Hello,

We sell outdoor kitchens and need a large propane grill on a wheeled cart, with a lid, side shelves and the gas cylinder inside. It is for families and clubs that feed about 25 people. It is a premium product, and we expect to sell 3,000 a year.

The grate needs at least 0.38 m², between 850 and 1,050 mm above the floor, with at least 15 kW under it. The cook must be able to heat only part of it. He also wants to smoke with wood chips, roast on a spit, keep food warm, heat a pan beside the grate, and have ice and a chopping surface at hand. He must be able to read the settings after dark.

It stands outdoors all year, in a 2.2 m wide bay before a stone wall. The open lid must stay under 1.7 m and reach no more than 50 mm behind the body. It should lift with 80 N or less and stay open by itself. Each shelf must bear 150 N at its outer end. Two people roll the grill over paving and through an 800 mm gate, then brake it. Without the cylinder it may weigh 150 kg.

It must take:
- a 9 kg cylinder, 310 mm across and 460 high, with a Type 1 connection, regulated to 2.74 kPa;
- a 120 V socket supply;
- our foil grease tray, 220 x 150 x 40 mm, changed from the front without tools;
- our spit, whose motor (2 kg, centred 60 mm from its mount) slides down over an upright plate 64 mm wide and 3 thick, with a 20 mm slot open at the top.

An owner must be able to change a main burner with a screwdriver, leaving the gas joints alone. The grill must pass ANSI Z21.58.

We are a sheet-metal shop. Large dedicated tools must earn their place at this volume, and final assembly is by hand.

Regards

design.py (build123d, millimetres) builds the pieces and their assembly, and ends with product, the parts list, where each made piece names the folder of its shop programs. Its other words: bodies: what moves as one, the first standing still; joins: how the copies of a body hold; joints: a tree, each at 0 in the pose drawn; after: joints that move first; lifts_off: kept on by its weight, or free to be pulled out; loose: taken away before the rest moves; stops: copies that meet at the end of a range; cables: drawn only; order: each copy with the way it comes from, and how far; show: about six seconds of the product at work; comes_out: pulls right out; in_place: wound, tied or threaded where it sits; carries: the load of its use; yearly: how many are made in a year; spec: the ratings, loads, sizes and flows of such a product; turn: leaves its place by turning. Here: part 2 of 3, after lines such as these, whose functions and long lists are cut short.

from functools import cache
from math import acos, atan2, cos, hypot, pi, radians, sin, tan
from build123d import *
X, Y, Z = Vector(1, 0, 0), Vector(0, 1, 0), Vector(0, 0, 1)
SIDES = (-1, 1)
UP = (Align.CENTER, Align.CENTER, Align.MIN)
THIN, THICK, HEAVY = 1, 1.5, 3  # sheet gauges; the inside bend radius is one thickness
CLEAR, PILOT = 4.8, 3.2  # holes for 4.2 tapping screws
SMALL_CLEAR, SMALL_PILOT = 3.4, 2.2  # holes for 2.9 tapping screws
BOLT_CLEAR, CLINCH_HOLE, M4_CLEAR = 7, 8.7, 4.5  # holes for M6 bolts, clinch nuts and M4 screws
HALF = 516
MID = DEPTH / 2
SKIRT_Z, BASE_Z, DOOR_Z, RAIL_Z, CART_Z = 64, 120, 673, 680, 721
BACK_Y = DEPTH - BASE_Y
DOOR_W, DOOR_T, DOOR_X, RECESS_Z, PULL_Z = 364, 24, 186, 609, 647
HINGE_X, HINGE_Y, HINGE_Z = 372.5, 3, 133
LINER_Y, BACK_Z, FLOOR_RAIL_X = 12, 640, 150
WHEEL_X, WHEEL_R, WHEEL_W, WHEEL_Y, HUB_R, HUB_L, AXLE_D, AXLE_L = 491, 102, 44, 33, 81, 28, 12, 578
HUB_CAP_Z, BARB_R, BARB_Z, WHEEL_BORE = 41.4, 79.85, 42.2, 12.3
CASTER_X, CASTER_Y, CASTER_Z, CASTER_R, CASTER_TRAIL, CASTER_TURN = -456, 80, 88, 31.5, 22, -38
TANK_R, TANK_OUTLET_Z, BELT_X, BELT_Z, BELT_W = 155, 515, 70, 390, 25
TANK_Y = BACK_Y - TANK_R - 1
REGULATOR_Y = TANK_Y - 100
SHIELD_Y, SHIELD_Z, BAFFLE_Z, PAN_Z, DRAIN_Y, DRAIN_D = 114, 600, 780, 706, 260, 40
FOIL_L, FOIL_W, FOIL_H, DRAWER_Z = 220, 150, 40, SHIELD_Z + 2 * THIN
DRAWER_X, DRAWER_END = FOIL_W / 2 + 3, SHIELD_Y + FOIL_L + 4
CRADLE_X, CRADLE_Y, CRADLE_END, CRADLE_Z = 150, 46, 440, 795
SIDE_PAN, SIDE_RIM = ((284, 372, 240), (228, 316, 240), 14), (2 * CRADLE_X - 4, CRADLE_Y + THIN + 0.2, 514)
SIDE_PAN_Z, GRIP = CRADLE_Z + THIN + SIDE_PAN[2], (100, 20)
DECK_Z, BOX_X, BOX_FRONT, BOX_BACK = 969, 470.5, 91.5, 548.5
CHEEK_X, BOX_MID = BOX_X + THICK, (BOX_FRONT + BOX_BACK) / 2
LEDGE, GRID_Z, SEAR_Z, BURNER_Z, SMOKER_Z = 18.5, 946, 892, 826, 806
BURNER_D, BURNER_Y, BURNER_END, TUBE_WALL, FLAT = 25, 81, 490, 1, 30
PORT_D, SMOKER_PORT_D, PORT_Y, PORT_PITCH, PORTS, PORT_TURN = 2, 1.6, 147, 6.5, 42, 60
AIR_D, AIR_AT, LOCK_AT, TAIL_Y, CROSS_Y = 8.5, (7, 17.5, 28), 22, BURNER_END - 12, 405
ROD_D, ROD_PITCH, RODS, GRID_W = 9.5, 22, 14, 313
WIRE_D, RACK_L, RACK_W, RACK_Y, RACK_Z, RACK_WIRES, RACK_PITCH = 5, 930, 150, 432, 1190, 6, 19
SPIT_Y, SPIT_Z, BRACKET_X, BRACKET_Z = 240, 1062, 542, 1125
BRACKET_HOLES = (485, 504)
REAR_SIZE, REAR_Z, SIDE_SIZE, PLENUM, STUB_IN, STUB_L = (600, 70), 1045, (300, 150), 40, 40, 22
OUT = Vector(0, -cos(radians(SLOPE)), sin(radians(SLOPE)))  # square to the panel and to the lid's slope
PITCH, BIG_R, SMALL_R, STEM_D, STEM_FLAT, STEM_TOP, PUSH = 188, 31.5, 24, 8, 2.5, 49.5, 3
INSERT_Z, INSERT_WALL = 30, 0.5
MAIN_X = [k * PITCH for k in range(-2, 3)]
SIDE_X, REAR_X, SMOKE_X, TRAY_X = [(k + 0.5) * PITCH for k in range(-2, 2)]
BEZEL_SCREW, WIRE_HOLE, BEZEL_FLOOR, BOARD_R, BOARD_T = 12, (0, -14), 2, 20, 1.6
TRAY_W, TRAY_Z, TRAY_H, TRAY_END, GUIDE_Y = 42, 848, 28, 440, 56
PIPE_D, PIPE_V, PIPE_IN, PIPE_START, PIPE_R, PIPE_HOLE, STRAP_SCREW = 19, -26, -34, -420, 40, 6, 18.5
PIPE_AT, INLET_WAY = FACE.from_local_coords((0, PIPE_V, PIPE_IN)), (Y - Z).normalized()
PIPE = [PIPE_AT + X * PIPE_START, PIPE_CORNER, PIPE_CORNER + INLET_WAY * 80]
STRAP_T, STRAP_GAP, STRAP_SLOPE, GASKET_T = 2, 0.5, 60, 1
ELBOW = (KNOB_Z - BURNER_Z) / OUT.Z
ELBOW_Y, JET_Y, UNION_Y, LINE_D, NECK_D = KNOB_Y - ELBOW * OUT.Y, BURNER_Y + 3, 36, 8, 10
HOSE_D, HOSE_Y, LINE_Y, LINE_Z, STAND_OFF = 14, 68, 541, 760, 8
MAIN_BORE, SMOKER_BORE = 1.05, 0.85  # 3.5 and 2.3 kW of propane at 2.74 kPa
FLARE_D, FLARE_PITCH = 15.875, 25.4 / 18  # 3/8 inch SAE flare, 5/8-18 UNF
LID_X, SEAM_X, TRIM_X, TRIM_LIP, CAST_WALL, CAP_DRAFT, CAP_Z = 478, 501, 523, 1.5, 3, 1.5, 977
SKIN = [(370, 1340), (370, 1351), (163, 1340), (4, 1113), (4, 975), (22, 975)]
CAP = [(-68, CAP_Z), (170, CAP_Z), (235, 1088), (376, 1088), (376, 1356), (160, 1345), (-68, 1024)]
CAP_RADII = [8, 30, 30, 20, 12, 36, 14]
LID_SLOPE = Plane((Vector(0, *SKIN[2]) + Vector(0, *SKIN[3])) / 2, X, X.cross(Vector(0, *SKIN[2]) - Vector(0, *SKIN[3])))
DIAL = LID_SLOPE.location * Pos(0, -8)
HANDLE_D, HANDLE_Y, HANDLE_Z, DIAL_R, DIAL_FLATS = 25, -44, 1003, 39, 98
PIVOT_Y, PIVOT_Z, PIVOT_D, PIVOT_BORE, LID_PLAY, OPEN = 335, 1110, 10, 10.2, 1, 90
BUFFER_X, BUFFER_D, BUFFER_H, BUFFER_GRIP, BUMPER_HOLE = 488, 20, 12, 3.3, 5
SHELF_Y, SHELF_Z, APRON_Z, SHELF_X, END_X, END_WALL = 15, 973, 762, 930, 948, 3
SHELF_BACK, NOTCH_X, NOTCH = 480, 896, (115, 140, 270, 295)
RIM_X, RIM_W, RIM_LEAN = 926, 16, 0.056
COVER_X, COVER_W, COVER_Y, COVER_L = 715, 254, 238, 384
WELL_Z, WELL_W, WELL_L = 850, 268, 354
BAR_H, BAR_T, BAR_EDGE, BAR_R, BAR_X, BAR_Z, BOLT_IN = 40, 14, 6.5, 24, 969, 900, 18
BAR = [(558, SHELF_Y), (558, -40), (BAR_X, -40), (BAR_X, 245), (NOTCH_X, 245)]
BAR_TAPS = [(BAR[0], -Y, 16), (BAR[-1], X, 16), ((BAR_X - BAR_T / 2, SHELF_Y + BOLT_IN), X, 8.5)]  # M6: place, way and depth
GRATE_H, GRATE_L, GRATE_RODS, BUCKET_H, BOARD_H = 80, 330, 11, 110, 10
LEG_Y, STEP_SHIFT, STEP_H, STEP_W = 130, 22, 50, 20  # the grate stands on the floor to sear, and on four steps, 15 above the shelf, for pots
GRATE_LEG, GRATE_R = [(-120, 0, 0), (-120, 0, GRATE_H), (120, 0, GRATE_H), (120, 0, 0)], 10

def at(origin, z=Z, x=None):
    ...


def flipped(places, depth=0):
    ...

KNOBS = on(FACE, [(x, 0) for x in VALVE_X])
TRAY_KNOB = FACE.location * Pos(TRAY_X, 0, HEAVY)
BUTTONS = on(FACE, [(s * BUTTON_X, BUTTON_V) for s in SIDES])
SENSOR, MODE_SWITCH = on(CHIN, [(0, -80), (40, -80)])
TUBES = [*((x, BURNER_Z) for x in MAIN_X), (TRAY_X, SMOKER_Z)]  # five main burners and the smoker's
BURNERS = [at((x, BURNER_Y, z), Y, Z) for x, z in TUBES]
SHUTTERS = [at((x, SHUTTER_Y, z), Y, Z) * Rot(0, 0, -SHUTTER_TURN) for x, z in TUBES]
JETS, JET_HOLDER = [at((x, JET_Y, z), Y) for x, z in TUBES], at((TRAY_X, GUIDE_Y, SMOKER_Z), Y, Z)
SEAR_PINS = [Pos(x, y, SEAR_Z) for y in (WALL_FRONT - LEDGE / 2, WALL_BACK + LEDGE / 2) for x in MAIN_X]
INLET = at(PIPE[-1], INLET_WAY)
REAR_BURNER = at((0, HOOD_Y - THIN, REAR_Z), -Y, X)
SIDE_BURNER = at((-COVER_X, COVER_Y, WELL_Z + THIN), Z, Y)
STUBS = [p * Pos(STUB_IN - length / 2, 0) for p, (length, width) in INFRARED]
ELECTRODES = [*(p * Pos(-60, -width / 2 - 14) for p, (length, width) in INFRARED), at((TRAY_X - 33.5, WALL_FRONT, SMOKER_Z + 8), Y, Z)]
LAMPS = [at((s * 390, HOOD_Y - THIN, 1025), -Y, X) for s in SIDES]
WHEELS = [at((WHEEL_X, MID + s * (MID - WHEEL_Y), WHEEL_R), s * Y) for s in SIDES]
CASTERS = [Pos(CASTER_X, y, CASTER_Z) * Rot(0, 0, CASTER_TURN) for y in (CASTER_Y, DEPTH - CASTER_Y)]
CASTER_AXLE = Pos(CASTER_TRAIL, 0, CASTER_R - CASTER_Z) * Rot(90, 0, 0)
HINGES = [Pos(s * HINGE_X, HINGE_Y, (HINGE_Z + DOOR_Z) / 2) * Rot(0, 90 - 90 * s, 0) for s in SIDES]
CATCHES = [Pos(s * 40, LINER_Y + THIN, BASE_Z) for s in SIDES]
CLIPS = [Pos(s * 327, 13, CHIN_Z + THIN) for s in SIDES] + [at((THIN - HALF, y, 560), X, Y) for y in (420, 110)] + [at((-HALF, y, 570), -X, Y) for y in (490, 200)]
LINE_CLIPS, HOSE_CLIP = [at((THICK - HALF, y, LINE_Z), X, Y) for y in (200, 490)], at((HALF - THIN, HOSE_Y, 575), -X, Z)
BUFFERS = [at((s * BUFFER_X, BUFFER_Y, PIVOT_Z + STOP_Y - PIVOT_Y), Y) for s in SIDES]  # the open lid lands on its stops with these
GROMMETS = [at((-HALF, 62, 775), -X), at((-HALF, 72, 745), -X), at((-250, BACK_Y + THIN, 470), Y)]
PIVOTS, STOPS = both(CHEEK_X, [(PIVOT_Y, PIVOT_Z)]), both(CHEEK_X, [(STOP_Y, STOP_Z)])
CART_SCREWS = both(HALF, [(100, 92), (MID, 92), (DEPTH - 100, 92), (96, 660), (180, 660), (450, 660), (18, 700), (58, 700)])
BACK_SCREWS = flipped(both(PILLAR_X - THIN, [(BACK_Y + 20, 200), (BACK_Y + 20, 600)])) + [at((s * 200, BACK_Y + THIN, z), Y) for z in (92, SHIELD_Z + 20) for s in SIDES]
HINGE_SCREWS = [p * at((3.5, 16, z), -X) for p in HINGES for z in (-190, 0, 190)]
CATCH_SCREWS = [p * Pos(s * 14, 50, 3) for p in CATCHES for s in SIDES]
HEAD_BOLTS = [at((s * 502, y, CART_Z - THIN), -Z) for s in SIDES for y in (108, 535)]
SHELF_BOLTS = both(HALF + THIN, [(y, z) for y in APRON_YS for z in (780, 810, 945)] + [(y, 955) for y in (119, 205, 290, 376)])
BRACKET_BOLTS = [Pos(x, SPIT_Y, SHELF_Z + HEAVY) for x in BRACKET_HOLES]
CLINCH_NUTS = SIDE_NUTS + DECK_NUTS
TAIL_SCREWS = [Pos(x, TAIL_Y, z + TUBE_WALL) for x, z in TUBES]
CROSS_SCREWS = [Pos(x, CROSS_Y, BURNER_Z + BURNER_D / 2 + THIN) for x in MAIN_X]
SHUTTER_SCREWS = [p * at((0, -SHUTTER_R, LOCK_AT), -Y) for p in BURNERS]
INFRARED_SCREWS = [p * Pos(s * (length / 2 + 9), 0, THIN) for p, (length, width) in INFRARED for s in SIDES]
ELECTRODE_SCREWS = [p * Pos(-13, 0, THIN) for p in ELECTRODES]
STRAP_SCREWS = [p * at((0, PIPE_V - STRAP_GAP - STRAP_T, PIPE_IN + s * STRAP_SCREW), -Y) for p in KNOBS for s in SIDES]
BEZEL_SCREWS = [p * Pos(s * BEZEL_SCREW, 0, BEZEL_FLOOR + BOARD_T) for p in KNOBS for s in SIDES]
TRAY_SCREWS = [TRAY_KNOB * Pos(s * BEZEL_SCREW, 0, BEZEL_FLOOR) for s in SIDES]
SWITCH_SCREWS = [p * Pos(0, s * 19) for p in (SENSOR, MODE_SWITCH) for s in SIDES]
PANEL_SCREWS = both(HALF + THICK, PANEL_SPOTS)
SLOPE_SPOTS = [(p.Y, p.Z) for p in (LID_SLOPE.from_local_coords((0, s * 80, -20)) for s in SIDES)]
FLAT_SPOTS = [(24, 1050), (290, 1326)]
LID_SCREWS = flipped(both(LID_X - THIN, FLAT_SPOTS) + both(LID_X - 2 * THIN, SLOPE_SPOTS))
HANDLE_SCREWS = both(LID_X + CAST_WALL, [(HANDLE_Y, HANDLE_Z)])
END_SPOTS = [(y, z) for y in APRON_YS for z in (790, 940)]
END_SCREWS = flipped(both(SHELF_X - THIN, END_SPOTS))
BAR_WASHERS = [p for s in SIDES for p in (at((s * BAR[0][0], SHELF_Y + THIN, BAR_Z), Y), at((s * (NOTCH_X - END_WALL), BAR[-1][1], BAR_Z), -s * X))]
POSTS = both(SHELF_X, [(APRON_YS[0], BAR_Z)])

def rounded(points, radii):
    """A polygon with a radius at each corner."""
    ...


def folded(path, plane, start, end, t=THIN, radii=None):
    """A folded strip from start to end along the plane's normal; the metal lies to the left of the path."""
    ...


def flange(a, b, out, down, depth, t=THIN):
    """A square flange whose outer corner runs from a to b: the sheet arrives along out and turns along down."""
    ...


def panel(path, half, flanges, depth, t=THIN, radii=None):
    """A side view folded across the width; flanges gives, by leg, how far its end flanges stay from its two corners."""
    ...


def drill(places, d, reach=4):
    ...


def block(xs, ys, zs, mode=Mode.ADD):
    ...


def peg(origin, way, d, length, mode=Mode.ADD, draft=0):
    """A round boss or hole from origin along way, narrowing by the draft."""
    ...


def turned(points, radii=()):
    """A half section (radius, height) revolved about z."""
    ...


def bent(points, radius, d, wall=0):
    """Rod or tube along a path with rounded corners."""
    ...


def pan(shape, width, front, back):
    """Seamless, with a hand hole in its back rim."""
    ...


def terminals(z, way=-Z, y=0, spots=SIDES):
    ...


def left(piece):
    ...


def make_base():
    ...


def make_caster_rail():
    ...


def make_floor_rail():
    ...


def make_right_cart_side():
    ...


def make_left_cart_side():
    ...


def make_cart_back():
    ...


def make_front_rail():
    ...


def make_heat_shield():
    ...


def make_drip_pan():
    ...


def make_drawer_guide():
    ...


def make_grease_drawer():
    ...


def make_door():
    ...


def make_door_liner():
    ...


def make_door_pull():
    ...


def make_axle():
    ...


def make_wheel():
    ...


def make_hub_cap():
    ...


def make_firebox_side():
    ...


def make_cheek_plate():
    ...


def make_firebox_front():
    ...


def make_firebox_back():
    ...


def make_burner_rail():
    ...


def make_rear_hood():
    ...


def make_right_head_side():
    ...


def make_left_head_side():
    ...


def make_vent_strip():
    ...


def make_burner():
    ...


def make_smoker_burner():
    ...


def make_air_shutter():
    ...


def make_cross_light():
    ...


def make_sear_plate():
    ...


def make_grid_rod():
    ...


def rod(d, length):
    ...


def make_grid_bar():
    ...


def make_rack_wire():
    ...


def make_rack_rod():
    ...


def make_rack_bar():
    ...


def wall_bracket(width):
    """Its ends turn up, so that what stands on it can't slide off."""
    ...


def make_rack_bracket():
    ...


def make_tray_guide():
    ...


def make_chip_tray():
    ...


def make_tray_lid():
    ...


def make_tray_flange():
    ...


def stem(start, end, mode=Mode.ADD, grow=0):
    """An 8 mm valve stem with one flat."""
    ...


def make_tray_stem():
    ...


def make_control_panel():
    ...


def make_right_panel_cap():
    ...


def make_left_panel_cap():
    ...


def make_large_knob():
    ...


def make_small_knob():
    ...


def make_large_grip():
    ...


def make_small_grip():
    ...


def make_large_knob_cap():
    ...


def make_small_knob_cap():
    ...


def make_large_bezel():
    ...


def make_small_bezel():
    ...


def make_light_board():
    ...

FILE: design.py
def make_manifold():
    with BuildPart() as pipe:
        add(bent(PIPE, PIPE_R, PIPE_D, TUBE_WALL))
        drill([p * at((0, PIPE_V + PIPE_D / 2, PIPE_IN), Y) for p in KNOBS], PIPE_HOLE)
    return pipe.part


def make_manifold_cap():
    with BuildPart() as cap:  # TIG-welded all round on the manifold's blind end
        Cylinder(PIPE_D / 2, THICK, align=UP)
    return cap.part

def make_valve_strap():
    r, foot = PIPE_D / 2, STRAP_GAP
    apex = r / cos(radians(STRAP_SLOPE))
    x = (apex - foot) / tan(radians(STRAP_SLOPE))
    with BuildPart() as strap:  # wraps the pipe; its feet stay clear of the valve, so that the screws draw the saddle onto the manifold
        add(folded([(-25, foot), (-x, foot), (0, apex), (x, foot), (25, foot)], Plane.XZ, -8, 8, STRAP_T, [STRAP_T, r, STRAP_T]))
        drill([Pos(s * STRAP_SCREW, 0) for s in SIDES], M4_CLEAR)
    return strap.part


INLET_FLATS, INLET_BORE, JET_FLATS = 19, 7, 8
INLET_PROFILE = [(7.4, -10), (8.4, -9), (8.4, 0), (12, 0), (12, 5), (6.7, 5), (6.7, 8), (FLARE_D / 2, 8), (FLARE_D / 2, 18), (6.7, 19.3), (4, 22)]
JET_PROFILE = [(2.4, -7), (3, -6.4), (3, -1.5), (2.4, -1.5), (2.4, 0), (5, 0), (5, 5), (4, 5), (2, 8)]


def from_hex_bar(section, flats):
    with BuildPart() as fitting:
        add(turned(section))
        with BuildSketch():
            RegularPolygon(flats / 2, 6, major_radius=False)
        extrude(amount=30, both=True, mode=Mode.INTERSECT)
    return fitting.part


def make_gas_inlet():
    return from_hex_bar([(INLET_BORE / 2, -10), *INLET_PROFILE, (INLET_BORE / 2, 22)], INLET_FLATS)


def jet(bore):
    """Its shoulder seals, brass on brass, on the neck that it is screwed into."""
    return from_hex_bar([(1.5, -7), *JET_PROFILE, (bore / 2, 8), (bore / 2, 5.6), (1.5, 5)], JET_FLATS)


def make_main_jet():
    return jet(MAIN_BORE)


def make_smoker_jet():
    return jet(SMOKER_BORE)


# ---- Lid

def make_lid_skin():
    with BuildPart() as skin:
        panel(SKIN, LID_X, {1: (4, 18), 2: (18, 28), 3: (28, 4)}, 30, radii=[THIN, 30, 80, THIN])
        drill(LID_SCREWS, CLEAR)
        drill([DIAL], 10.5)
    return skin.part


def make_lid_liner():
    section = [tuple(LID_SLOPE.from_local_coords((0, v, n)))[1:] for v, n in ((112, -3), (105, -9), (-105, -9), (-112, -3))]
    with BuildPart() as liner:
        panel(section, LID_X - THIN, {1: (4, 4)}, 21)
        drill(LID_SCREWS, CLEAR)
        drill([DIAL], 32, 12)
    return liner.part


@cache
def cap_body(grow, depth, draft):
    """The lid's end, from the seam between cap and trim; a negative depth goes inward."""
    with BuildPart() as body:
        with BuildSketch(Plane.YZ.offset(SEAM_X)):
            add(rounded(CAP, CAP_RADII))
            if grow:
                offset(amount=grow)
        extrude(amount=depth, taper=draft)
    return body.part


@cache
def lid_cap():
    depth, web = SEAM_X - LID_X, LID_X + CAST_WALL
    with BuildPart() as cap:
        add(cap_body(0, -depth, CAP_DRAFT))
        add(cap_body(-CAST_WALL, CAST_WALL - depth, 2.5), mode=Mode.SUBTRACT)
        for y, z in FLAT_SPOTS + SLOPE_SPOTS:  # bosses
            peg((web, y, z), X, 11.5, SEAM_X - web, draft=1.5)
            peg((SEAM_X, y, z), -X, 6.4, depth, Mode.SUBTRACT, 2)
        peg((web, PIVOT_Y, PIVOT_Z), X, 18, SEAM_X - web, draft=2)
        fillet(cap.faces().filter_by(Plane.YZ).sort_by(Axis.X)[1].edges(), 1.5)
        peg((LID_X, PIVOT_Y, PIVOT_Z), -X, 17, LID_X - CHEEK_X - LID_PLAY, draft=5)
        drill(PIVOTS, PIVOT_BORE, 30)
        drill(HANDLE_SCREWS, 6.6)
    return cap.part


@cache
def make_right_lid_cap():
    with BuildPart() as cap:
        add(lid_cap())
        drill(BUFFERS, BUMPER_HOLE)
    return cap.part


@cache
def make_right_lid_trim():
    depth, web = TRIM_X - SEAM_X, TRIM_X - CAST_WALL
    with BuildPart() as trim:
        add(cap_body(TRIM_LIP, depth, 2.5))
        fillet(trim.faces().sort_by(Axis.X)[-1].edges(), 5)
        add(cap_body(TRIM_LIP - CAST_WALL, depth - CAST_WALL, 2.5), mode=Mode.SUBTRACT)
        for y, z in FLAT_SPOTS + SLOPE_SPOTS:  # bosses
            peg((web, y, z), -X, 9.5, web - SEAM_X, draft=1.5)
            peg((SEAM_X, y, z), X, 3.9, 15, Mode.SUBTRACT, 1)
        fillet(trim.faces().filter_by(Plane.YZ).sort_by(Axis.X)[-2].edges(), 1.5)
        drill([Pos(TRIM_X - CHEEK_X, 0, 0) * p for p in PIVOTS], 18)
    return trim.part


def make_left_lid_cap():
    return left(make_right_lid_cap())


def make_left_lid_trim():
    return left(make_right_lid_trim())


HANDLE_L, HANDLE_WALL = 2 * LID_X, 1.5


def make_lid_handle():
    with BuildPart() as tube:
        Cylinder(HANDLE_D / 2, HANDLE_L)
        Cylinder(HANDLE_D / 2 - HANDLE_WALL, HANDLE_L, mode=Mode.SUBTRACT)
    return tube.part


def make_dial_bezel():
    with BuildPart() as ring:
        for inset, mode in ((0, Mode.ADD), (2, Mode.SUBTRACT)):
            with BuildSketch():
                Circle(70 - inset)
                Rectangle(150, DIAL_FLATS - 2 * inset, mode=Mode.INTERSECT)
            extrude(amount=14 - inset, taper=18, mode=mode)
        peg((0, 0, 12), -Z, 2 * DIAL_R + 5.5, 12, draft=3)
        peg((0, 0, 14), -Z, 2 * DIAL_R + 1.6, 12, Mode.SUBTRACT, 3)
        drill([Pos()], 10.5)
    return ring.part


# ---- Shelves

@cache
def shelf():
    section = [(SHELF_BACK - 15, APRON_Z), (SHELF_BACK, APRON_Z), (SHELF_BACK, SHELF_Z), (SHELF_Y, SHELF_Z), (SHELF_Y, APRON_Z), (SHELF_Y + 15, APRON_Z)]
    with BuildPart() as top:
        panel(section, (SHELF_X - HALF) / 2, {1: (4, 12), 3: (12, 4)}, 32, radii=[THIN, 7, 7, THIN])
    with BuildPart() as skin:
        add(top.part.moved(Pos((HALF + SHELF_X) / 2, 0, 0)))
        flange((HALF, SHELF_Y + 34, SHELF_Z), (HALF, SHELF_BACK - 34, SHELF_Z), -X, -Z, 32)
        with BuildSketch(Plane.XY.offset(SHELF_Z)):
            with Locations((COVER_X, COVER_Y)):
                RectangleRounded(COVER_W + 4, COVER_L + 4, 4)
            with Locations(*[(HALF + 17, y) for y in (100, 185, 325, 410)]):
                SlotOverall(55, 12, rotation=90)
            Polygon(*notch(8), align=None)
        extrude(amount=-THIN, mode=Mode.SUBTRACT)
        drill(SHELF_BOLTS + BAR_WASHERS + POSTS, BOLT_CLEAR)
        drill(END_SCREWS, CLEAR)
    return skin.part


def notch(grow):
    """The hand recess in the shelf's end, in plan."""
    a, b, c, d = NOTCH
    return [(END_X + 1, d + grow), (NOTCH_X - grow, c + grow), (NOTCH_X - grow, b - grow), (END_X + 1, a - grow)]


def make_left_shelf():
    with BuildPart() as skin:
        add(left(shelf()))
        with BuildSketch(Plane.XZ.offset(-SHELF_BACK)):  # the side drip tray pulls out at the back
            with Locations((-COVER_X, (CRADLE_Z + SIDE_PAN_Z) / 2 + 1)):
                RectangleRounded(2 * CRADLE_X, SIDE_PAN[2] + 6, 3)
        extrude(amount=THIN, mode=Mode.SUBTRACT)
    return skin.part


def make_right_shelf():
    return shelf()

def shelf_end_body(grow):
    """The shelf's section, grown by so much, less the recess."""
    thin = END_WALL - grow
    with BuildPart() as body:
        with BuildSketch(Plane.YZ.offset(END_X - thin - 100)):
            with Locations(((SHELF_Y + SHELF_BACK) / 2, (APRON_Z + SHELF_Z) / 2)):
                Rectangle(SHELF_BACK - SHELF_Y + 2 * grow + 4, SHELF_Z - APRON_Z + 2 * grow + 4)
            fillet(vertices().group_by(Axis.Y)[-1], 10 + grow)
            fillet(vertices().group_by(Axis.Y)[0], 4 + grow)
        extrude(amount=100, taper=1)
        fillet(body.faces().sort_by(Axis.X)[-1].edges(), 1 + grow)
        with BuildSketch(Plane.XY.offset(APRON_Z - 20)):
            add(rounded(notch(thin), [0, 6 + thin, 6 + thin]))
        extrude(amount=260, mode=Mode.SUBTRACT)
    return body.part

def shelf_end_room():
    """All that lies inside the shelf end, or beyond its rim, which widens toward the bottom."""
    a, b, c, d = NOTCH
    rim = [(800, -40), (RIM_X, -40), (RIM_X, a - RIM_W), (NOTCH_X - RIM_W, b - RIM_W), (NOTCH_X - RIM_W, c + RIM_W), (RIM_X, d + RIM_W), (RIM_X, 560), (800, 560)]
    with BuildPart() as room:
        with BuildSketch(Plane.XY.offset(SHELF_Z)):
            Polygon(*rim, align=None)
        extrude(amount=280, dir=(RIM_LEAN, 0, 1), both=True)
        add(shelf_end_body(0))
    return room.part


@cache
def make_right_shelf_end():
    with BuildPart() as end:
        add(shelf_end_body(END_WALL))
        add(shelf_end_room(), mode=Mode.SUBTRACT)
        for y, z in END_SPOTS:  # bosses
            peg((END_X - END_WALL, y, z), -X, 9, END_X - END_WALL - SHELF_X, draft=1)
            peg((SHELF_X, y, z), X, 3.5, 14, Mode.SUBTRACT, 0.5)
        drill(BAR_WASHERS, BOLT_CLEAR)
        drill(POSTS, 13, 20)
    return end.part


def make_left_shelf_end():
    return left(make_right_shelf_end())


def make_towel_bar():
    with BuildPart() as bar:
        with BuildLine() as path:
            FilletPolyline(*BAR, radius=BAR_R)
        with BuildSketch(Plane(BAR[0], X, -Y)):
            RectangleRounded(BAR_T, BAR_H, BAR_EDGE)  # an oval section doesn't bend so tightly
        sweep(path=path.wire())
        for place, way, depth in BAR_TAPS:
            peg(place, way, 6, depth, Mode.SUBTRACT)
            peg(place, way, 5, depth + 2, Mode.SUBTRACT)
    return bar.part


@cache
def well():
    y, top = WELL_L / 2, SHELF_Z - THIN - WELL_Z
    with BuildPart() as box:  # its walls rise to the shelf; its flanges hang under it and carry the cover
        panel([(-y - 29, top - THIN), (-y, top - THIN), (-y, 0), (y, 0), (y, top - THIN), (y + 29, top - THIN)], WELL_W / 2, {2: (3, 3)}, top - 0.3)
    return box.part


def make_bucket_well():
    with BuildPart() as box:
        add(well())
        drill([Pos()], 12)
    return box.part


def make_burner_well():
    home = Pos(COVER_X, -COVER_Y, -WELL_Z)
    with BuildPart() as box:
        add(well())
        drill([home * STUBS[1]], 23)
        drill([home * ELECTRODES[1]], 8.5)
        drill([home * p for p in INFRARED_SCREWS + ELECTRODE_SCREWS], PILOT)
        drill([Pos(s * 100, 40 * k) for s in SIDES for k in range(-3, 4) if s < 0 or k >= 0], 20)  # air in and fat out, clear of the gas line and the lead
    return box.part


def make_well_cradle():
    x, top = CRADLE_X, SHELF_Z - 2 * THIN
    section = [(-x - 16, top), (-x, top), (-x, CRADLE_Z), (x, CRADLE_Z), (x, top), (x + 16, top)]
    with BuildPart() as cradle:  # carries the side drip tray, and screens the shelf's plastic end from the well
        add(folded(section, Plane.XZ, -CRADLE_END, -CRADLE_Y - 2 * THIN))
        flange((3 - x, CRADLE_Y, CRADLE_Z), (x - 3, CRADLE_Y, CRADLE_Z), -Y, Z, 20)
        with BuildSketch(Plane.YZ.offset(x)):
            with Locations((150, WELL_Z - 13)):
                SlotOverall(110, 32)  # for the gas line, the lead and air
        extrude(amount=-THIN, mode=Mode.SUBTRACT)
    return cradle.part


def make_side_drip_tray():
    return pan(SIDE_PAN, *SIDE_RIM)


def make_grate_step():
    return wall_bracket(STEP_W)


def make_shelf_cover():
    with BuildPart() as cover:
        block((2 * THIN - COVER_W / 2, COVER_W / 2 - 2 * THIN), (-COVER_L / 2, COVER_L / 2), (-THIN, 0))
        for s in SIDES:
            flange((s * COVER_W / 2, 2.5 - WELL_L / 2, 0), (s * COVER_W / 2, WELL_L / 2 - 2.5, 0), s * X, -Z, 12)
        drill([Pos(0, 12 - COVER_L / 2)], 40)  # finger notch
    return cover.part


def make_grate_rod():
    return rod(WIRE_D, GRATE_L)


def make_grate_leg():
    return bent(GRATE_LEG, GRATE_R, WIRE_D)


BUCKET, BUCKET_RIM, BUCKET_WALL = (COVER_W - 12, WELL_L - 54), 8, 2.5
BOARD_SIZE, BOARD_CORNER, BOARD_GRIP = (COVER_W - 10, WELL_L - 12), 25, (90, 26, -135)


def bucket_body(inset):
    edge = BUCKET_RIM + inset
    with BuildPart() as body:
        with BuildSketch(Plane.XY.offset(BUCKET_H)):
            RectangleRounded(BUCKET[0] - 2 * edge, BUCKET[1] - 2 * edge, 33 - edge)
        extrude(amount=inset - BUCKET_H, taper=4)
        fillet(body.faces().sort_by(Axis.Z)[0].edges(), 10 - inset)
    return body.part


def make_ice_bucket():
    with BuildPart() as bucket:  # fingers reach under its rim at both ends; it bears the board level with the worktop
        add(bucket_body(0))
        with BuildSketch(Plane.XY.offset(BUCKET_H)):
            RectangleRounded(*BUCKET, 33)
        extrude(amount=-BUCKET_WALL)
        fillet(bucket.faces().filter_by(Plane.XY).sort_by(Axis.Z)[1].inner_wires()[0].edges(), 1)
        add(bucket_body(BUCKET_WALL), mode=Mode.SUBTRACT)
    return bucket.part


def make_cutting_board():
    with BuildPart() as board:
        with BuildSketch():
            RectangleRounded(*BOARD_SIZE, BOARD_CORNER)
            with Locations((0, BOARD_GRIP[2])):
                SlotOverall(*BOARD_GRIP[:2], mode=Mode.SUBTRACT)
        extrude(amount=BOARD_H)
    return board.part


def make_motor_bracket():
    high, home = BRACKET_Z - SHELF_Z, Pos(-BRACKET_X, -SPIT_Y, -SHELF_Z)
    with BuildPart() as bracket:  # the spit's motor slides down over its edges; its foot reaches to the deck
        add(folded([(BRACKET_HOLES[0] - 10 - BRACKET_X, 0), (0, 0), (0, high)], Plane.XZ, -32, 32, HEAVY))
        with BuildSketch(Plane.YZ):
            with Locations((0, high)):
                SlotCenterToCenter(2 * (BRACKET_Z - SPIT_Z), 20, rotation=90)
        extrude(amount=-HEAVY, mode=Mode.SUBTRACT)
        drill([home * p for p in BRACKET_BOLTS], BOLT_CLEAR)
    return bracket.part


# ---- Bought parts

def make_screw(d, length, head, high, point=0.0):
    """Pan or button head; a tapping screw has a point."""
    tip = [(0.1 * d, -length), (d / 2, point * d - length)] if point else [(0.38 * d, -length), (d / 2, 0.12 * d - length)]
    with BuildPart() as screw:
        add(turned([(0, -length), *tip, (d / 2, 0), (head / 2, 0), (head / 2, 0.45 * high), (0.3 * head, high), (0, high)]))
        for turn in (0, 90):
            with Locations(Pos(0, 0, high) * Rot(0, 0, turn)):
                Box(0.5 * head, 0.12 * head, high, mode=Mode.SUBTRACT)
    return screw.part


def make_nut(d, flats, high, collar=0, corners=6):
    with BuildPart() as nut:
        with BuildSketch():
            RegularPolygon(flats / 2, corners, major_radius=False)
        extrude(amount=high)
        if collar:
            Cylinder(0.45 * flats, high + collar, align=UP)
        drill([Pos()], d, 20)
    return nut.part


def make_ring(bore, d, high):
    return turned([(bore / 2, 0), (d / 2, 0), (d / 2, high), (bore / 2, high)])


def make_knob_insert():
    with BuildPart() as sleeve:
        stem(INSERT_Z, STEM_TOP, grow=INSERT_WALL)
        stem(INSERT_Z, STEM_TOP, Mode.SUBTRACT)
    return sleeve.part


def make_clinch_nut():
    return turned([(3, -0.9), (CLINCH_HOLE / 2, -0.9), (CLINCH_HOLE / 2, 0), (5.5, 0), (5.5, 4), (3, 4)])


def make_shoulder_screw(shoulder):
    with BuildPart() as screw:
        add(turned([(0, -13), (4, -13), (4, 0), (PIVOT_D / 2, 0), (PIVOT_D / 2, shoulder), (8, shoulder), (8, shoulder + 7), (0, shoulder + 7)]))
        with BuildSketch(Plane.XY.offset(shoulder + 7)):
            RegularPolygon(2.5, 6, major_radius=False)
        extrude(amount=-4, mode=Mode.SUBTRACT)
    return screw.part


def make_bumper(d, high, t):
    r = BUMPER_HOLE / 2
    return turned([(0, -t - 4), (r - 0.5, -t - 4), (r + 0.7, -t), (r, -t), (r, 0), (d / 2, 0), (d / 2 - 1, high), (0, high)])


def make_grommet(t):
    return turned([(5, 2), (10, 2), (10, 0), (8, 0), (8, -t), (9, -t), (8, -t - 2), (5, -t - 2)])


def make_caster_stem():
    return turned([(0, -10), (10, -10), (10, -8), (6, -8), (6, -4), (17, -4), (17, 0), (5, 0), (5, 14), (0, 14)])


def make_caster_fork():
    hub = CASTER_AXLE.position
    with BuildPart() as fork:
        peg((0, 0, -4.1), -Z, 44, 3.8)
        drill([Pos()], 12.2, 10)
        for s in SIDES:
            with BuildSketch(Plane.XZ.offset(s * 15)):
                add(rounded([(-20, -7), (hub.X - 5, hub.Z - 16), (hub.X + 12, hub.Z - 4), (18, -7)], [0, 8, 8]))
            extrude(amount=1, both=True)
        peg(hub - Y * 19, Y, 8, 38)
        for s in SIDES:
            peg(hub + Y * 16 * s, s * Y, 13, 4)
        block((15, 62), (14, 16), (-40, -30))
        block((46, 82), (-6, 16), (-33, -30))
    return fork.part


def make_caster_wheel():
    r = CASTER_R
    return turned([(4.1, -13.5), (9, -13.5), (9, -9), (20, -9), (22, -12), (r, -12), (r, 12), (22, 12), (20, 9), (9, 9), (9, 13.5), (4.1, 13.5)], [0] * 5 + [7, 7])


def hinge_leaf(s):
    half, knuckle = (DOOR_Z - HINGE_Z) / 2, (DOOR_Z - HINGE_Z) / 9
    with BuildPart() as leaf:
        block((s * 3.5, s * 4.5), (2.5, 22), (-half, half))
        for k in range(s < 0, 9, 2):
            z = k * knuckle - half
            peg((0, 0, z + 0.1), Z, 6, knuckle - 0.2)
            with BuildSketch(Plane.XY.offset(z + 0.1)):
                add(rounded([(0, -1), (s * 4.5, 2.5), (s * 3.5, 3.5), (0, 1)], []))
            extrude(amount=knuckle - 0.2)
        peg((0, 0, 1 - half), Z, 3 if s > 0 else 3.1, 2 * half - 2, Mode.ADD if s > 0 else Mode.SUBTRACT)
        drill([HINGES[1].inverse() * p for p in HINGE_SCREWS], CLEAR)
    return leaf.part


def make_catch():
    with BuildPart() as catch:
        block((-9, 9), (0, 58), (0, 14))
        block((-20, 20), (42, 58), (0, 3))
        drill([Pos(s * 14, 50) for s in SIDES], CLEAR)
    return catch.part


def make_foil_tray():
    with BuildPart() as tray:
        for wall, mode in ((0, Mode.ADD), (0.5, Mode.SUBTRACT)):
            with BuildSketch(Plane.XY.offset(FOIL_H)):
                RectangleRounded(FOIL_W - 2 * wall, FOIL_L - 2 * wall, 20 - wall)
            extrude(amount=wall - FOIL_H, taper=10, mode=mode)
    return tray.part


def make_cylinder():
    outlet = TANK_OUTLET_Z - BASE_Z
    with BuildPart() as tank:
        add(turned([(0, 0), (97, 0), (97, -25), (100, -25), (100, 0), (TANK_R, 0), (TANK_R, 350), (0, 350)], [0] * 5 + [45, 55]))
        add(turned([(92, 350), (95, 350), (95, 435), (92, 435)]))
        block((-70, 70), (-100, 0), (360, 435), Mode.SUBTRACT)
        peg((0, 0, 350), Z, 30, 70)
        peg((0, 0, 420), Z, 55, 10)
        peg((0, 0, outlet), -Y, 33.3, 45)  # Type 1 connection, 1-5/16 inch Acme
    return tank.part


def make_cylinder_strap():
    y = BACK_Y + THIN - TANK_Y
    turn = atan2(y, BELT_X) - acos(TANK_R / hypot(BELT_X, y))
    half = [(TANK_R * cos(turn), TANK_R * sin(turn)), (BELT_X, y)]
    with BuildPart() as strap:  # through two slots, it holds the cylinder against the cart's back
        with BuildSketch():
            Circle(TANK_R)
            Polygon((0, 0), *half, *[(-u, v) for u, v in half[::-1]], align=None)
            inside = face()
            offset(amount=1.2)
            add(inside, mode=Mode.SUBTRACT)
        extrude(amount=BELT_W / 2, both=True)
        block((-20, 20), (-TANK_R - 8, -TANK_R), (-16, 16))  # buckle
    return strap.part


def make_regulator():
    y = TANK_Y - REGULATOR_Y - 45
    with BuildPart() as body:
        Cylinder(32, 34)
        peg((0, 0, 0), Y, 16, y)
        peg((0, y - 6, 0), Y, 48, 24)
        peg((0, y, 0), Y, 33.3, 18, Mode.SUBTRACT)
        peg((0, 0, 0), X, 8, 55)
        peg((0, 0, 0), Y, 5, y, Mode.SUBTRACT)
        peg((0, 0, 0), X, 5, 55, Mode.SUBTRACT)
    return body.part


def make_gas_hose():
    mouth, knee = PIPE[-1] + INLET_WAY * 22, PIPE[-1] + INLET_WAY * (HOSE_Y - PIPE[-1].Y) / INLET_WAY.Y
    x, y, z = (HOSE_CLIP * Pos(0, 0, STAND_OFF + HOSE_D / 2)).position
    path = [mouth, knee, (x, y, z + 30), (x, y, TANK_OUTLET_Z), (x, REGULATOR_Y, TANK_OUTLET_Z), (36, REGULATOR_Y, TANK_OUTLET_Z)]
    with BuildPart() as hose:
        add(bent(path, 40, HOSE_D, 3))
        add(turned([(FLARE_D / 2, 9), (11, 9), (11, 26), (6, 26), (6, 22), (4, 22), (6.7, 19.3), (FLARE_D / 2, 19.3)]).moved(INLET))  # flare nut
    return hose.part


def gas_line(x, path):
    return bent([(x, UNION_Y - 10, BURNER_Z), *path], 16, LINE_D, 0.8)


def make_side_line():
    port, (_, y, z) = (STUBS[1] * Pos(0, -5, 8 - STUB_L)).position, GROMMETS[0].position
    return gas_line(SIDE_X, [(SIDE_X, y, BURNER_Z), (SIDE_X, y, z), (-HALF - 24, y, z), (-HALF - 24, port.Y, port.Z), port])


def make_rear_line():
    port, y = (STUBS[0] * Pos(0, -5, 8 - STUB_L)).position, 90
    x, _, z = (LINE_CLIPS[0] * Pos(0, 0, STAND_OFF + LINE_D / 2)).position
    return gas_line(REAR_X, [(REAR_X, y, BURNER_Z), (REAR_X, y, z), (x, y, z), (x, LINE_Y, z), (port.X, LINE_Y, z), (port.X, port.Y, SEAR_Z), port])


def make_smoker_line():
    port, y = (JET_HOLDER * Pos(-5, 0, -8)).position, 60
    return gas_line(SMOKE_X, [(SMOKE_X, y, BURNER_Z), (SMOKE_X, y, LINE_Z), (port.X, port.Y, LINE_Z), port])


def make_jet_holder():
    """A bulkhead elbow, along z from its shoulder; the line enters from -x."""
    neck = JET_Y - GUIDE_Y
    with BuildPart() as elbow:
        block((-14, 7), (-7, 7), (-16, 0))
        peg((0, 0, 0), Z, NECK_D, neck)
        peg((0, 0, -11), Z, 3.8, neck + 11, Mode.SUBTRACT)
        peg((0, 0, neck), -Z, 6, 10, Mode.SUBTRACT)
        peg((0, 0, -8), -X, 3.5, 14, Mode.SUBTRACT)
        peg((-5, 0, -8), -X, LINE_D, 9, Mode.SUBTRACT)
    return elbow.part


def make_pipe_clip(d):
    """Stands on z = 0 and holds a pipe along x."""
    with BuildPart() as clip:
        peg((0, 0, 0), Z, 8, STAND_OFF + d / 4)
        peg((-5, 0, STAND_OFF + d / 2), X, d + 2, 10)
        drill([at((0, 0, STAND_OFF + d / 2), X)], d, 6)
        peg((0, 0, 0), Z, 4, STAND_OFF - 1.5, Mode.SUBTRACT)
    return clip.part


def saddle_ring(d, t):
    """A ring round a valve's inlet that lies on the manifold."""
    with BuildPart() as ring:
        peg((0, PIPE_V, PIPE_IN), Y, d, PIPE_D)
        peg((0, PIPE_V, PIPE_IN), Y, PIPE_HOLE, PIPE_D, Mode.SUBTRACT)
        peg((-d, PIPE_V, PIPE_IN), X, PIPE_D + 2 * t, 2 * d, Mode.INTERSECT)
        peg((-d, PIPE_V, PIPE_IN), X, PIPE_D, 2 * d, Mode.SUBTRACT)
    return ring.part


def make_valve(main):
    """On the panel's face, z along the stem. A main valve carries a jet and a piezo pilot; the others end in a union."""
    elbow, way, seat = Vector(0, 0, -ELBOW), Vector(0, OUT.Z, OUT.Y), Vector(0, PIPE_V, PIPE_IN)
    neck = (JET_Y if main else UNION_Y) - ELBOW_Y
    with BuildPart() as valve:
        block((-17, 17), (-8, 8), (-4, -THIN))
        peg((0, 0, -4), -Z, 18, ELBOW + 3)
        peg(elbow, way, NECK_D if main else 14, neck)
        block((-8, 8), (PIPE_V, -7), (PIPE_IN - 24, PIPE_IN + 24))
        drill([at(seat, X)], PIPE_D, 10)
        add(saddle_ring(13, 0.8 * GASKET_T), mode=Mode.SUBTRACT)  # squeezes the gasket by a fifth
        peg(seat + Y * 7.5, Y, PIPE_HOLE - 0.1, 5)
        if main:
            block((6, 22), (-7, 7), (-ELBOW - 5, -25))
            peg(elbow + X * 18.5, way, 5, PORT_Y - ELBOW_Y)
        peg((0, 0, -4), -Z, 10.06, 40 + PUSH, Mode.SUBTRACT)
        drill([Pos()], STEM_D + 0.06, 5)
        peg(seat, Y, 3.5, -PIPE_V, Mode.SUBTRACT)
        peg((0, 0, -40), -Z, 4, ELBOW - 38, Mode.SUBTRACT)
        peg(elbow, way, 3.8, neck, Mode.SUBTRACT)
        peg(elbow + way * neck, -way, 6 if main else LINE_D, 10, Mode.SUBTRACT)
        for s in SIDES:
            peg((s * BEZEL_SCREW, 0, 0), -Z, 3, 5, Mode.SUBTRACT)
            peg(seat + Z * s * STRAP_SCREW, Y, 4, 10, Mode.SUBTRACT)
    return valve.part


def make_valve_stem():
    with BuildPart() as plug:
        stem(10, STEM_TOP)
        peg((0, 0, 10), -Z, STEM_D, 14)
        peg((0, 0, -4), -Z, 10, 40)
        peg((0, 0, PIPE_IN + 3), -Z, 4, 20, Mode.SUBTRACT)
        peg((0, 0, PIPE_IN), -X, 3.5, 6, Mode.SUBTRACT)  # high, at 90 degrees
        peg((0, 0, PIPE_IN), Y, 0.8, 6, Mode.SUBTRACT)  # low, at 180 degrees
    return plug.part


def make_infrared(length, width):
    stub = Vector(STUB_IN - length / 2, 0, 0)
    with BuildPart() as plenum:
        Box(length, width, PLENUM, align=UP)
        block((-length / 2 - 18, length / 2 + 18), (-12, 12), (0, THIN))
        block((3 - length / 2, length / 2 - 3), (3 - width / 2, width / 2 - 3), (3, PLENUM), Mode.SUBTRACT)
        peg(stub, -Z, 22, STUB_L)
        peg(stub + Z * 3, -Z, 12, STUB_L, Mode.SUBTRACT)
        peg(stub + Z * (8 - STUB_L), -Y, LINE_D, 12, Mode.SUBTRACT)
        peg(stub - Z * 7, Y, 8, 12, Mode.SUBTRACT)  # primary air
        drill([Pos(s * (length / 2 + 9), 0) for s in SIDES], CLEAR)
    return plenum.part


def make_tile(length, width):
    with BuildPart() as tile:
        with BuildSketch(Plane.XY.offset(PLENUM - 12)):
            Rectangle(length - 6, width - 6)
            with GridLocations(24, 20, length // 25, width // 21):
                Rectangle(14, 1.5, mode=Mode.SUBTRACT)
        extrude(amount=12)
    return tile.part

def make_electrode():
    with BuildPart() as electrode:
        peg((0, 0, -10), Z, 8, 44)
        block((-19, 6), (-6, 6), (0, THIN))
        add(bent([(0, 0, -15), (0, 0, PLENUM + 4.5), (0, 19, PLENUM + 4.5)], 4, 2))
        drill([Pos(-13, 0)], CLEAR)
    return electrode.part


def make_lamp():
    with BuildPart() as lamp:
        add(turned([(0, -12), (10, -12), (10, 0), (30, 0), (30, 5), (26, 5), (26, 26), (0, 26)], [0] * 6 + [10]))
        terminals(-12)
    return lamp.part

def make_electric_box(high, deep, outlets):
    with BuildPart() as box:
        Box(90, high, deep, align=UP)
        block((-63, 63), (-10, 10), (0, 2))
        drill([Pos(s * 55, 0) for s in SIDES], CLEAR)
        terminals(deep / 2, -Y, -high / 2)
        for k in range(outlets):
            peg((20 * (k - 1), high / 2, deep / 2), Y, 6, 8)
    return box.part


def make_power_box():
    with BuildPart() as box:
        add(make_electric_box(60, 30, 0))
        peg((0, 30, 15), Y, 12, 15, draft=6)  # cord grip
        peg((30, 30, 15), Y, 2, 5)  # earth
    return box.part


def make_mains_plug():
    with BuildPart() as plug:  # NEMA 5-15P
        block((0, 30), (-12, 12), (0, 26))
        fillet(plug.edges().filter_by(Axis.X), 3)
        for s in SIDES:
            block((30, 46), (s * 5.6, s * 7.1), (4.8, 11.2))
        peg((30, 0, 19.9), X, 4.8, 20)
    return plug.part


def make_earth_stud():
    return turned([(0, 0), (2, 0), (2, 7.5), (1.5, 8), (0, 8)])


def make_earth_tag():
    with BuildPart() as tag:
        add(make_ring(4.3, 8, 0.8))
        block((3, 9), (-2, 2), (0, 0.8))
        peg((8, 0, 2.2), X, 4.2, 8)
    return tag.part


def make_button():
    with BuildPart() as button:
        add(turned([(0, -20), (8, -20), (8, 0), (10, 0), (10, 1.5), (8.5, 3), (7, 3), (7, 1.5), (5.5, 1.5), (5.5, 4), (0, 4.5)]))
        terminals(-20)
    return button.part


def make_panel_unit(width, high):
    with BuildPart() as unit:
        block((-width / 2 - 2, width / 2 + 2), (-22, 24), (-THIN, -3))
        block((-width / 2, width / 2), (-high / 2, high / 2), (-10, 7))
        fillet(unit.faces().sort_by(Axis.Z)[-1].edges(), 2)
        drill([Pos(0, s * 19) for s in SIDES], SMALL_PILOT)
        terminals(-10, spots=(-1, 0, 1))
    return unit.part


def make_cable_clip():
    with BuildPart() as clip:
        block((-4, 4), (-4, 8), (0, 16))
        drill([at((0, 2, 11), X)], 7, 5)
        drill([Pos()], SMALL_PILOT, 6.5)
    return clip.part


def make_thermometer():
    r = DIAL_R
    with BuildPart() as case:
        add(turned([(0, -42), (2, -42), (2, -10), (5, -10), (5, 2), (r, 2), (r, 16), (r - 3, 18), (r - 4, 18), (r - 4, 13), (0, 13)]))
        with BuildSketch(Plane.XY.offset(18)):  # the rim widens to a flat below the scale
            Circle(r - 3.5)
            split(bisect_by=Plane.XZ.offset(25))
        extrude(amount=-1)
    return case.part


def make_dial():
    with BuildPart() as dial:
        peg((0, 0, 13), Z, 2 * DIAL_R - 8, 1)
        with BuildSketch(Plane.XY.offset(14)):
            with PolarLocations(DIAL_R - 9, 25, -35, 250, endpoint=True):
                Rectangle(5, 0.7)
        extrude(amount=-0.3, mode=Mode.SUBTRACT)
    return dial.part


def make_needle():
    with BuildPart() as needle:
        peg((0, 0, 14), Z, 6, 2)
        with BuildSketch(Plane.XY.offset(15)):
            Polygon((0, 1.5), (-27, 0.4), (-27, -0.4), (0, -1.5), align=None)
        extrude(amount=0.6)
    return needle.part


GRID_X = [k * GRID_W for k in (-1, 0, 1)]
RACK_X = [k * (BOX_X - 12) / 2 for k in range(-2, 3)]
SINK = 0.04  # pins and crossed wires sink in as they are welded

if __name__ == "__main__":
    screw, short_screw, long_screw = (make_screw(4.2, length, 8, 3.49, 0.8) for length in (9.5, 6.5, 38))
    end_screw, small_screw, tiny_screw = make_screw(4.2, 13, 8, 3.49, 0.8), make_screw(2.9, 9.5, 5.5, 2.41, 0.8), make_screw(2.9, 6.5, 5.5, 2.41, 0.8)
    m3, m4, m6, long_m6 = make_screw(3, 8, 5.6, 2.4), make_screw(4, 10, 8, 3.1), make_screw(6, 12, 10.5, 3.3), make_screw(6, 16, 10.5, 3.3)
    door, pull, wheel, hub_cap, washer = make_door(), make_door_pull(), make_wheel(), make_hub_cap(), make_ring(13, 24, 2.5)
    main_burner, shutter, sear_plate, firebox_side = make_burner(), make_air_shutter(), make_sear_plate(), make_firebox_side()
    grid_rod, grid_bar, rack_wire, rack_bar, grate_rod = make_grid_rod(), make_grid_bar(), make_rack_wire(), make_rack_bar(), make_grate_rod()
    main_valve, line_valve, valve_stem, strap, main_jet = make_valve(True), make_valve(False), make_valve_stem(), make_valve_strap(), make_main_jet()
    large_knob, large_grip, large_cap, large_bezel = make_large_knob(), make_large_grip(), make_large_knob_cap(), make_large_bezel()
    small_knob, small_grip, small_cap, small_bezel = make_small_knob(), make_small_grip(), make_small_knob_cap(), make_small_bezel()
    board, towel_bar, cover, clinch_nut, gasket = make_light_board(), make_towel_bar(), make_shelf_cover(), make_clinch_nut(), saddle_ring(11, GASKET_T)
    assembly = Compound(children=[
        Pos() * make_base(),  # Base-1
        Pos(CASTER_X, MID, CASTER_Z) * make_caster_rail(),  # Caster rail-1
        *[Pos(s * FLOOR_RAIL_X, MID, CASTER_Z) * make_floor_rail() for s in SIDES],  # Floor rail
        *[p * Pos(0, 0, HEAVY) * make_nut(10, 17, 8, corners=4) for p in CASTERS],  # Caster nut
        *[p * make_caster_stem() for p in CASTERS],  # Caster stem
        *[p * make_caster_fork() for p in CASTERS],  # Caster fork
        *[p * CASTER_AXLE * make_caster_wheel() for p in CASTERS],  # Caster wheel
        Pos() * make_left_cart_side(),  # Left cart side-1
        Pos() * make_right_cart_side(),  # Right cart side-1
        Pos() * make_cart_back(),  # Cart back-1
        Pos() * make_front_rail(),  # Front rail-1
        Pos() * make_heat_shield(),  # Heat shield-1
        *[p * screw for p in CART_SCREWS],  # Cart screw
        *[p * screw for p in BACK_SCREWS],  # Back screw
        at((WHEEL_X, MID - AXLE_L / 2, WHEEL_R), Y) * make_axle(),  # Axle-1
        *[p * wheel for p in WHEELS],  # Wheel
        *[p * Pos(0, 0, z) * washer for z in (-2.8, HUB_L + 0.3) for p in WHEELS],  # Axle washer
        *[p * Pos(0, 0, HUB_L + 2.8) * make_nut(12, 18, 10.8, 3.6) for p in WHEELS],  # Axle nut
        *[p * Pos(0, 0, HUB_CAP_Z) * hub_cap for p in WHEELS],  # Hub cap
        *[Pos(s * DOOR_X, 0, 0) * door for s in SIDES],  # Door
        *[Pos(s * DOOR_X, 0, 0) * make_door_liner() for s in SIDES],  # Door liner
        *[Pos(s * DOOR_X, 0, 0) * pull for s in SIDES],  # Door pull
        *[p * hinge_leaf(1) for p in HINGES],  # Fixed leaf
        *[p * hinge_leaf(-1) for p in HINGES],  # Door leaf
        *[p * short_screw for p in HINGE_SCREWS],  # Hinge screw
        *[p * make_catch() for p in CATCHES],  # Door catch
        *[p * screw for p in CATCH_SCREWS],  # Catch screw
        Pos(0, 0, PAN_Z) * make_drip_pan(),  # Drip pan-1
        Pos() * make_drawer_guide(),  # Drawer guide-1
        Pos() * make_grease_drawer(),  # Grease drawer-1
        Pos(0, (SHIELD_Y + DRAWER_END) / 2, DRAWER_Z + THIN) * make_foil_tray(),  # Foil tray-1
        *[Pos(x, 0, 0) * firebox_side for x in (-CHEEK_X, BOX_X)],  # Firebox side
        *[Pos(x, 0, 0) * make_cheek_plate() for x in (-BOX_X, BOX_X - HEAVY)],  # Cheek plate
        Pos() * make_firebox_front(),  # Firebox front-1
        Pos() * make_firebox_back(),  # Firebox back-1
        *[p * Pos(0, 0, 20 - SINK) * rod(6, 40) for p in SEAR_PINS],  # Sear pin
        *[Pos(x, 0, z - TUBE_WALL) * make_burner_rail() for x, z in TUBES],  # Burner rail
        Pos() * make_rear_hood(),  # Rear hood-1
        Pos() * make_left_head_side(),  # Left head side-1
        Pos() * make_right_head_side(),  # Right head side-1
        Pos() * make_vent_strip(),  # Vent strip-1
        *[Pos(s * BOX_X, RACK_Y, RACK_Z) * Rot(0, 0, 90 - 90 * s) * make_rack_bracket() for s in SIDES],  # Rack bracket
        Pos(TRAY_X, 0, TRAY_Z) * make_tray_guide(),  # Tray guide-1
        *[p * make_nut(8, 14, 6.5, corners=4) for p in flipped(PIVOTS + STOPS, THICK + HEAVY)],  # Cheek nut
        *[p * clinch_nut for p in CLINCH_NUTS],  # Clinch nut
        *[p * m6 for p in HEAD_BOLTS],  # Head bolt
        *[p * main_burner for p in BURNERS[:5]],  # Burner
        *[p * shutter for p in SHUTTERS],  # Air shutter
        *[p * tiny_screw for p in SHUTTER_SCREWS],  # Shutter screw
        BURNERS[5] * make_smoker_burner(),  # Smoker burner-1
        JET_HOLDER * make_jet_holder(),  # Jet holder-1
        JET_HOLDER * Pos(0, 0, THICK) * make_nut(10, 16, 5),  # Holder nut-1
        JETS[5] * make_smoker_jet(),  # Smoker jet-1
        *[p * screw for p in TAIL_SCREWS],  # Burner screw
        Pos(0, CROSS_Y, BURNER_Z + BURNER_D / 2) * make_cross_light(),  # Cross light-1
        *[p * short_screw for p in CROSS_SCREWS],  # Cross screw
        *[Pos(x, BOX_MID, SEAR_Z) * sear_plate for x in MAIN_X],  # Sear plate
        *[at((x, y, GRID_Z + ROD_D / 2), X) * grid_bar for x in GRID_X for y in (BOX_FRONT + 10, BOX_BACK - 10)],  # Grid bar
        *[Pos(x + (k - (RODS - 1) / 2) * ROD_PITCH, BOX_MID, GRID_Z + 1.5 * ROD_D - SINK) * grid_rod for x in GRID_X for k in range(RODS)],  # Grid rod
        *[at((x, RACK_Y, RACK_Z + WIRE_D / 2), Y) * rack_bar for x in RACK_X],  # Rack bar
        *[at((0, RACK_Y + (k - (RACK_WIRES - 1) / 2) * RACK_PITCH, RACK_Z + 1.5 * WIRE_D - SINK), X) * rack_wire for k in range(RACK_WIRES)],  # Rack wire
        *[at((0, RACK_Y + s * (RACK_WIRES + 1) / 2 * RACK_PITCH, RACK_Z + WIRE_D + ROD_D / 2 - SINK), X) * make_rack_rod() for s in SIDES],  # Rack rod
        REAR_BURNER * make_infrared(*REAR_SIZE),  # Rear burner-1
        REAR_BURNER * make_tile(*REAR_SIZE),  # Rear tile-1
        SIDE_BURNER * make_infrared(*SIDE_SIZE),  # Side burner-1
        SIDE_BURNER * make_tile(*SIDE_SIZE),  # Side tile-1
        *[p * screw for p in INFRARED_SCREWS],  # Infrared screw
        *[p * make_electrode() for p in ELECTRODES],  # Electrode
        *[p * screw for p in ELECTRODE_SCREWS],  # Electrode screw
        *[p * make_lamp() for p in LAMPS],  # Oven lamp
        *[p * make_nut(20, 26, 5) for p in flipped(LAMPS, THIN)],  # Lamp nut
        Pos() * make_control_panel(),  # Control panel-1
        Pos() * make_left_panel_cap(),  # Left panel cap-1
        Pos() * make_right_panel_cap(),  # Right panel cap-1
        *[p * screw for p in PANEL_SCREWS],  # Panel screw
        Pos() * make_manifold(),  # Manifold-1
        at(PIPE[0], -X) * make_manifold_cap(),  # Manifold cap-1
        INLET * make_gas_inlet(),  # Gas inlet-1
        *[p * gasket for p in KNOBS],  # Valve gasket
        *[p * main_valve for p in KNOBS[:5]],  # Main valve
        *[p * line_valve for p in KNOBS[5:]],  # Line valve
        *[p * valve_stem for p in KNOBS[:5]],  # Main stem
        *[p * valve_stem for p in KNOBS[5:]],  # Line stem
        *[p * at((0, PIPE_V, PIPE_IN), -Y, Z) * strap for p in KNOBS],  # Valve strap
        *[p * m4 for p in STRAP_SCREWS],  # Strap screw
        *[p * main_jet for p in JETS[:5]],  # Main jet
        *[p * large_bezel for p in KNOBS[:5]],  # Large bezel
        *[p * small_bezel for p in (*KNOBS[5:], TRAY_KNOB)],  # Small bezel
        *[p * Pos(0, 0, BEZEL_FLOOR) * board for p in KNOBS],  # Light board
        *[p * m3 for p in BEZEL_SCREWS],  # Bezel screw
        *[p * make_knob_insert() for p in (*KNOBS, TRAY_KNOB)],  # Knob insert
        *[p * large_knob for p in KNOBS[:5]],  # Large knob
        *[p * large_grip for p in KNOBS[:5]],  # Large grip
        *[p * large_cap for p in KNOBS[:5]],  # Large knob cap
        *[p * small_knob for p in KNOBS[5:]],  # Small knob
        TRAY_KNOB * small_knob,  # Tray knob-1
        *[p * small_grip for p in (*KNOBS[5:], TRAY_KNOB)],  # Small grip
        *[p * small_cap for p in (*KNOBS[5:], TRAY_KNOB)],  # Small knob cap
        Pos(TRAY_X, 0, 0) * make_chip_tray(),  # Chip tray-1
        Pos(TRAY_X, 0, TRAY_Z + TRAY_H) * make_tray_lid(),  # Tray lid-1
        TRAY_KNOB * Pos(0, 0, -HEAVY) * make_tray_flange(),  # Tray flange-1
        TRAY_KNOB * make_tray_stem(),  # Tray stem-1
        *[p * small_screw for p in TRAY_SCREWS],  # Tray screw
        BUTTONS[0] * make_button(),  # Spark button-1
        BUTTONS[1] * make_button(),  # Light button-1
        *[p * make_nut(16, 19, 3) for p in flipped(BUTTONS, THIN)],  # Button nut
        SENSOR * make_panel_unit(32, 22),  # Proximity sensor-1
        MODE_SWITCH * make_panel_unit(10, 16),  # Mode switch-1
        *[p * tiny_screw for p in SWITCH_SCREWS],  # Switch screw
        *[p * make_cable_clip() for p in CLIPS],  # Cable clip
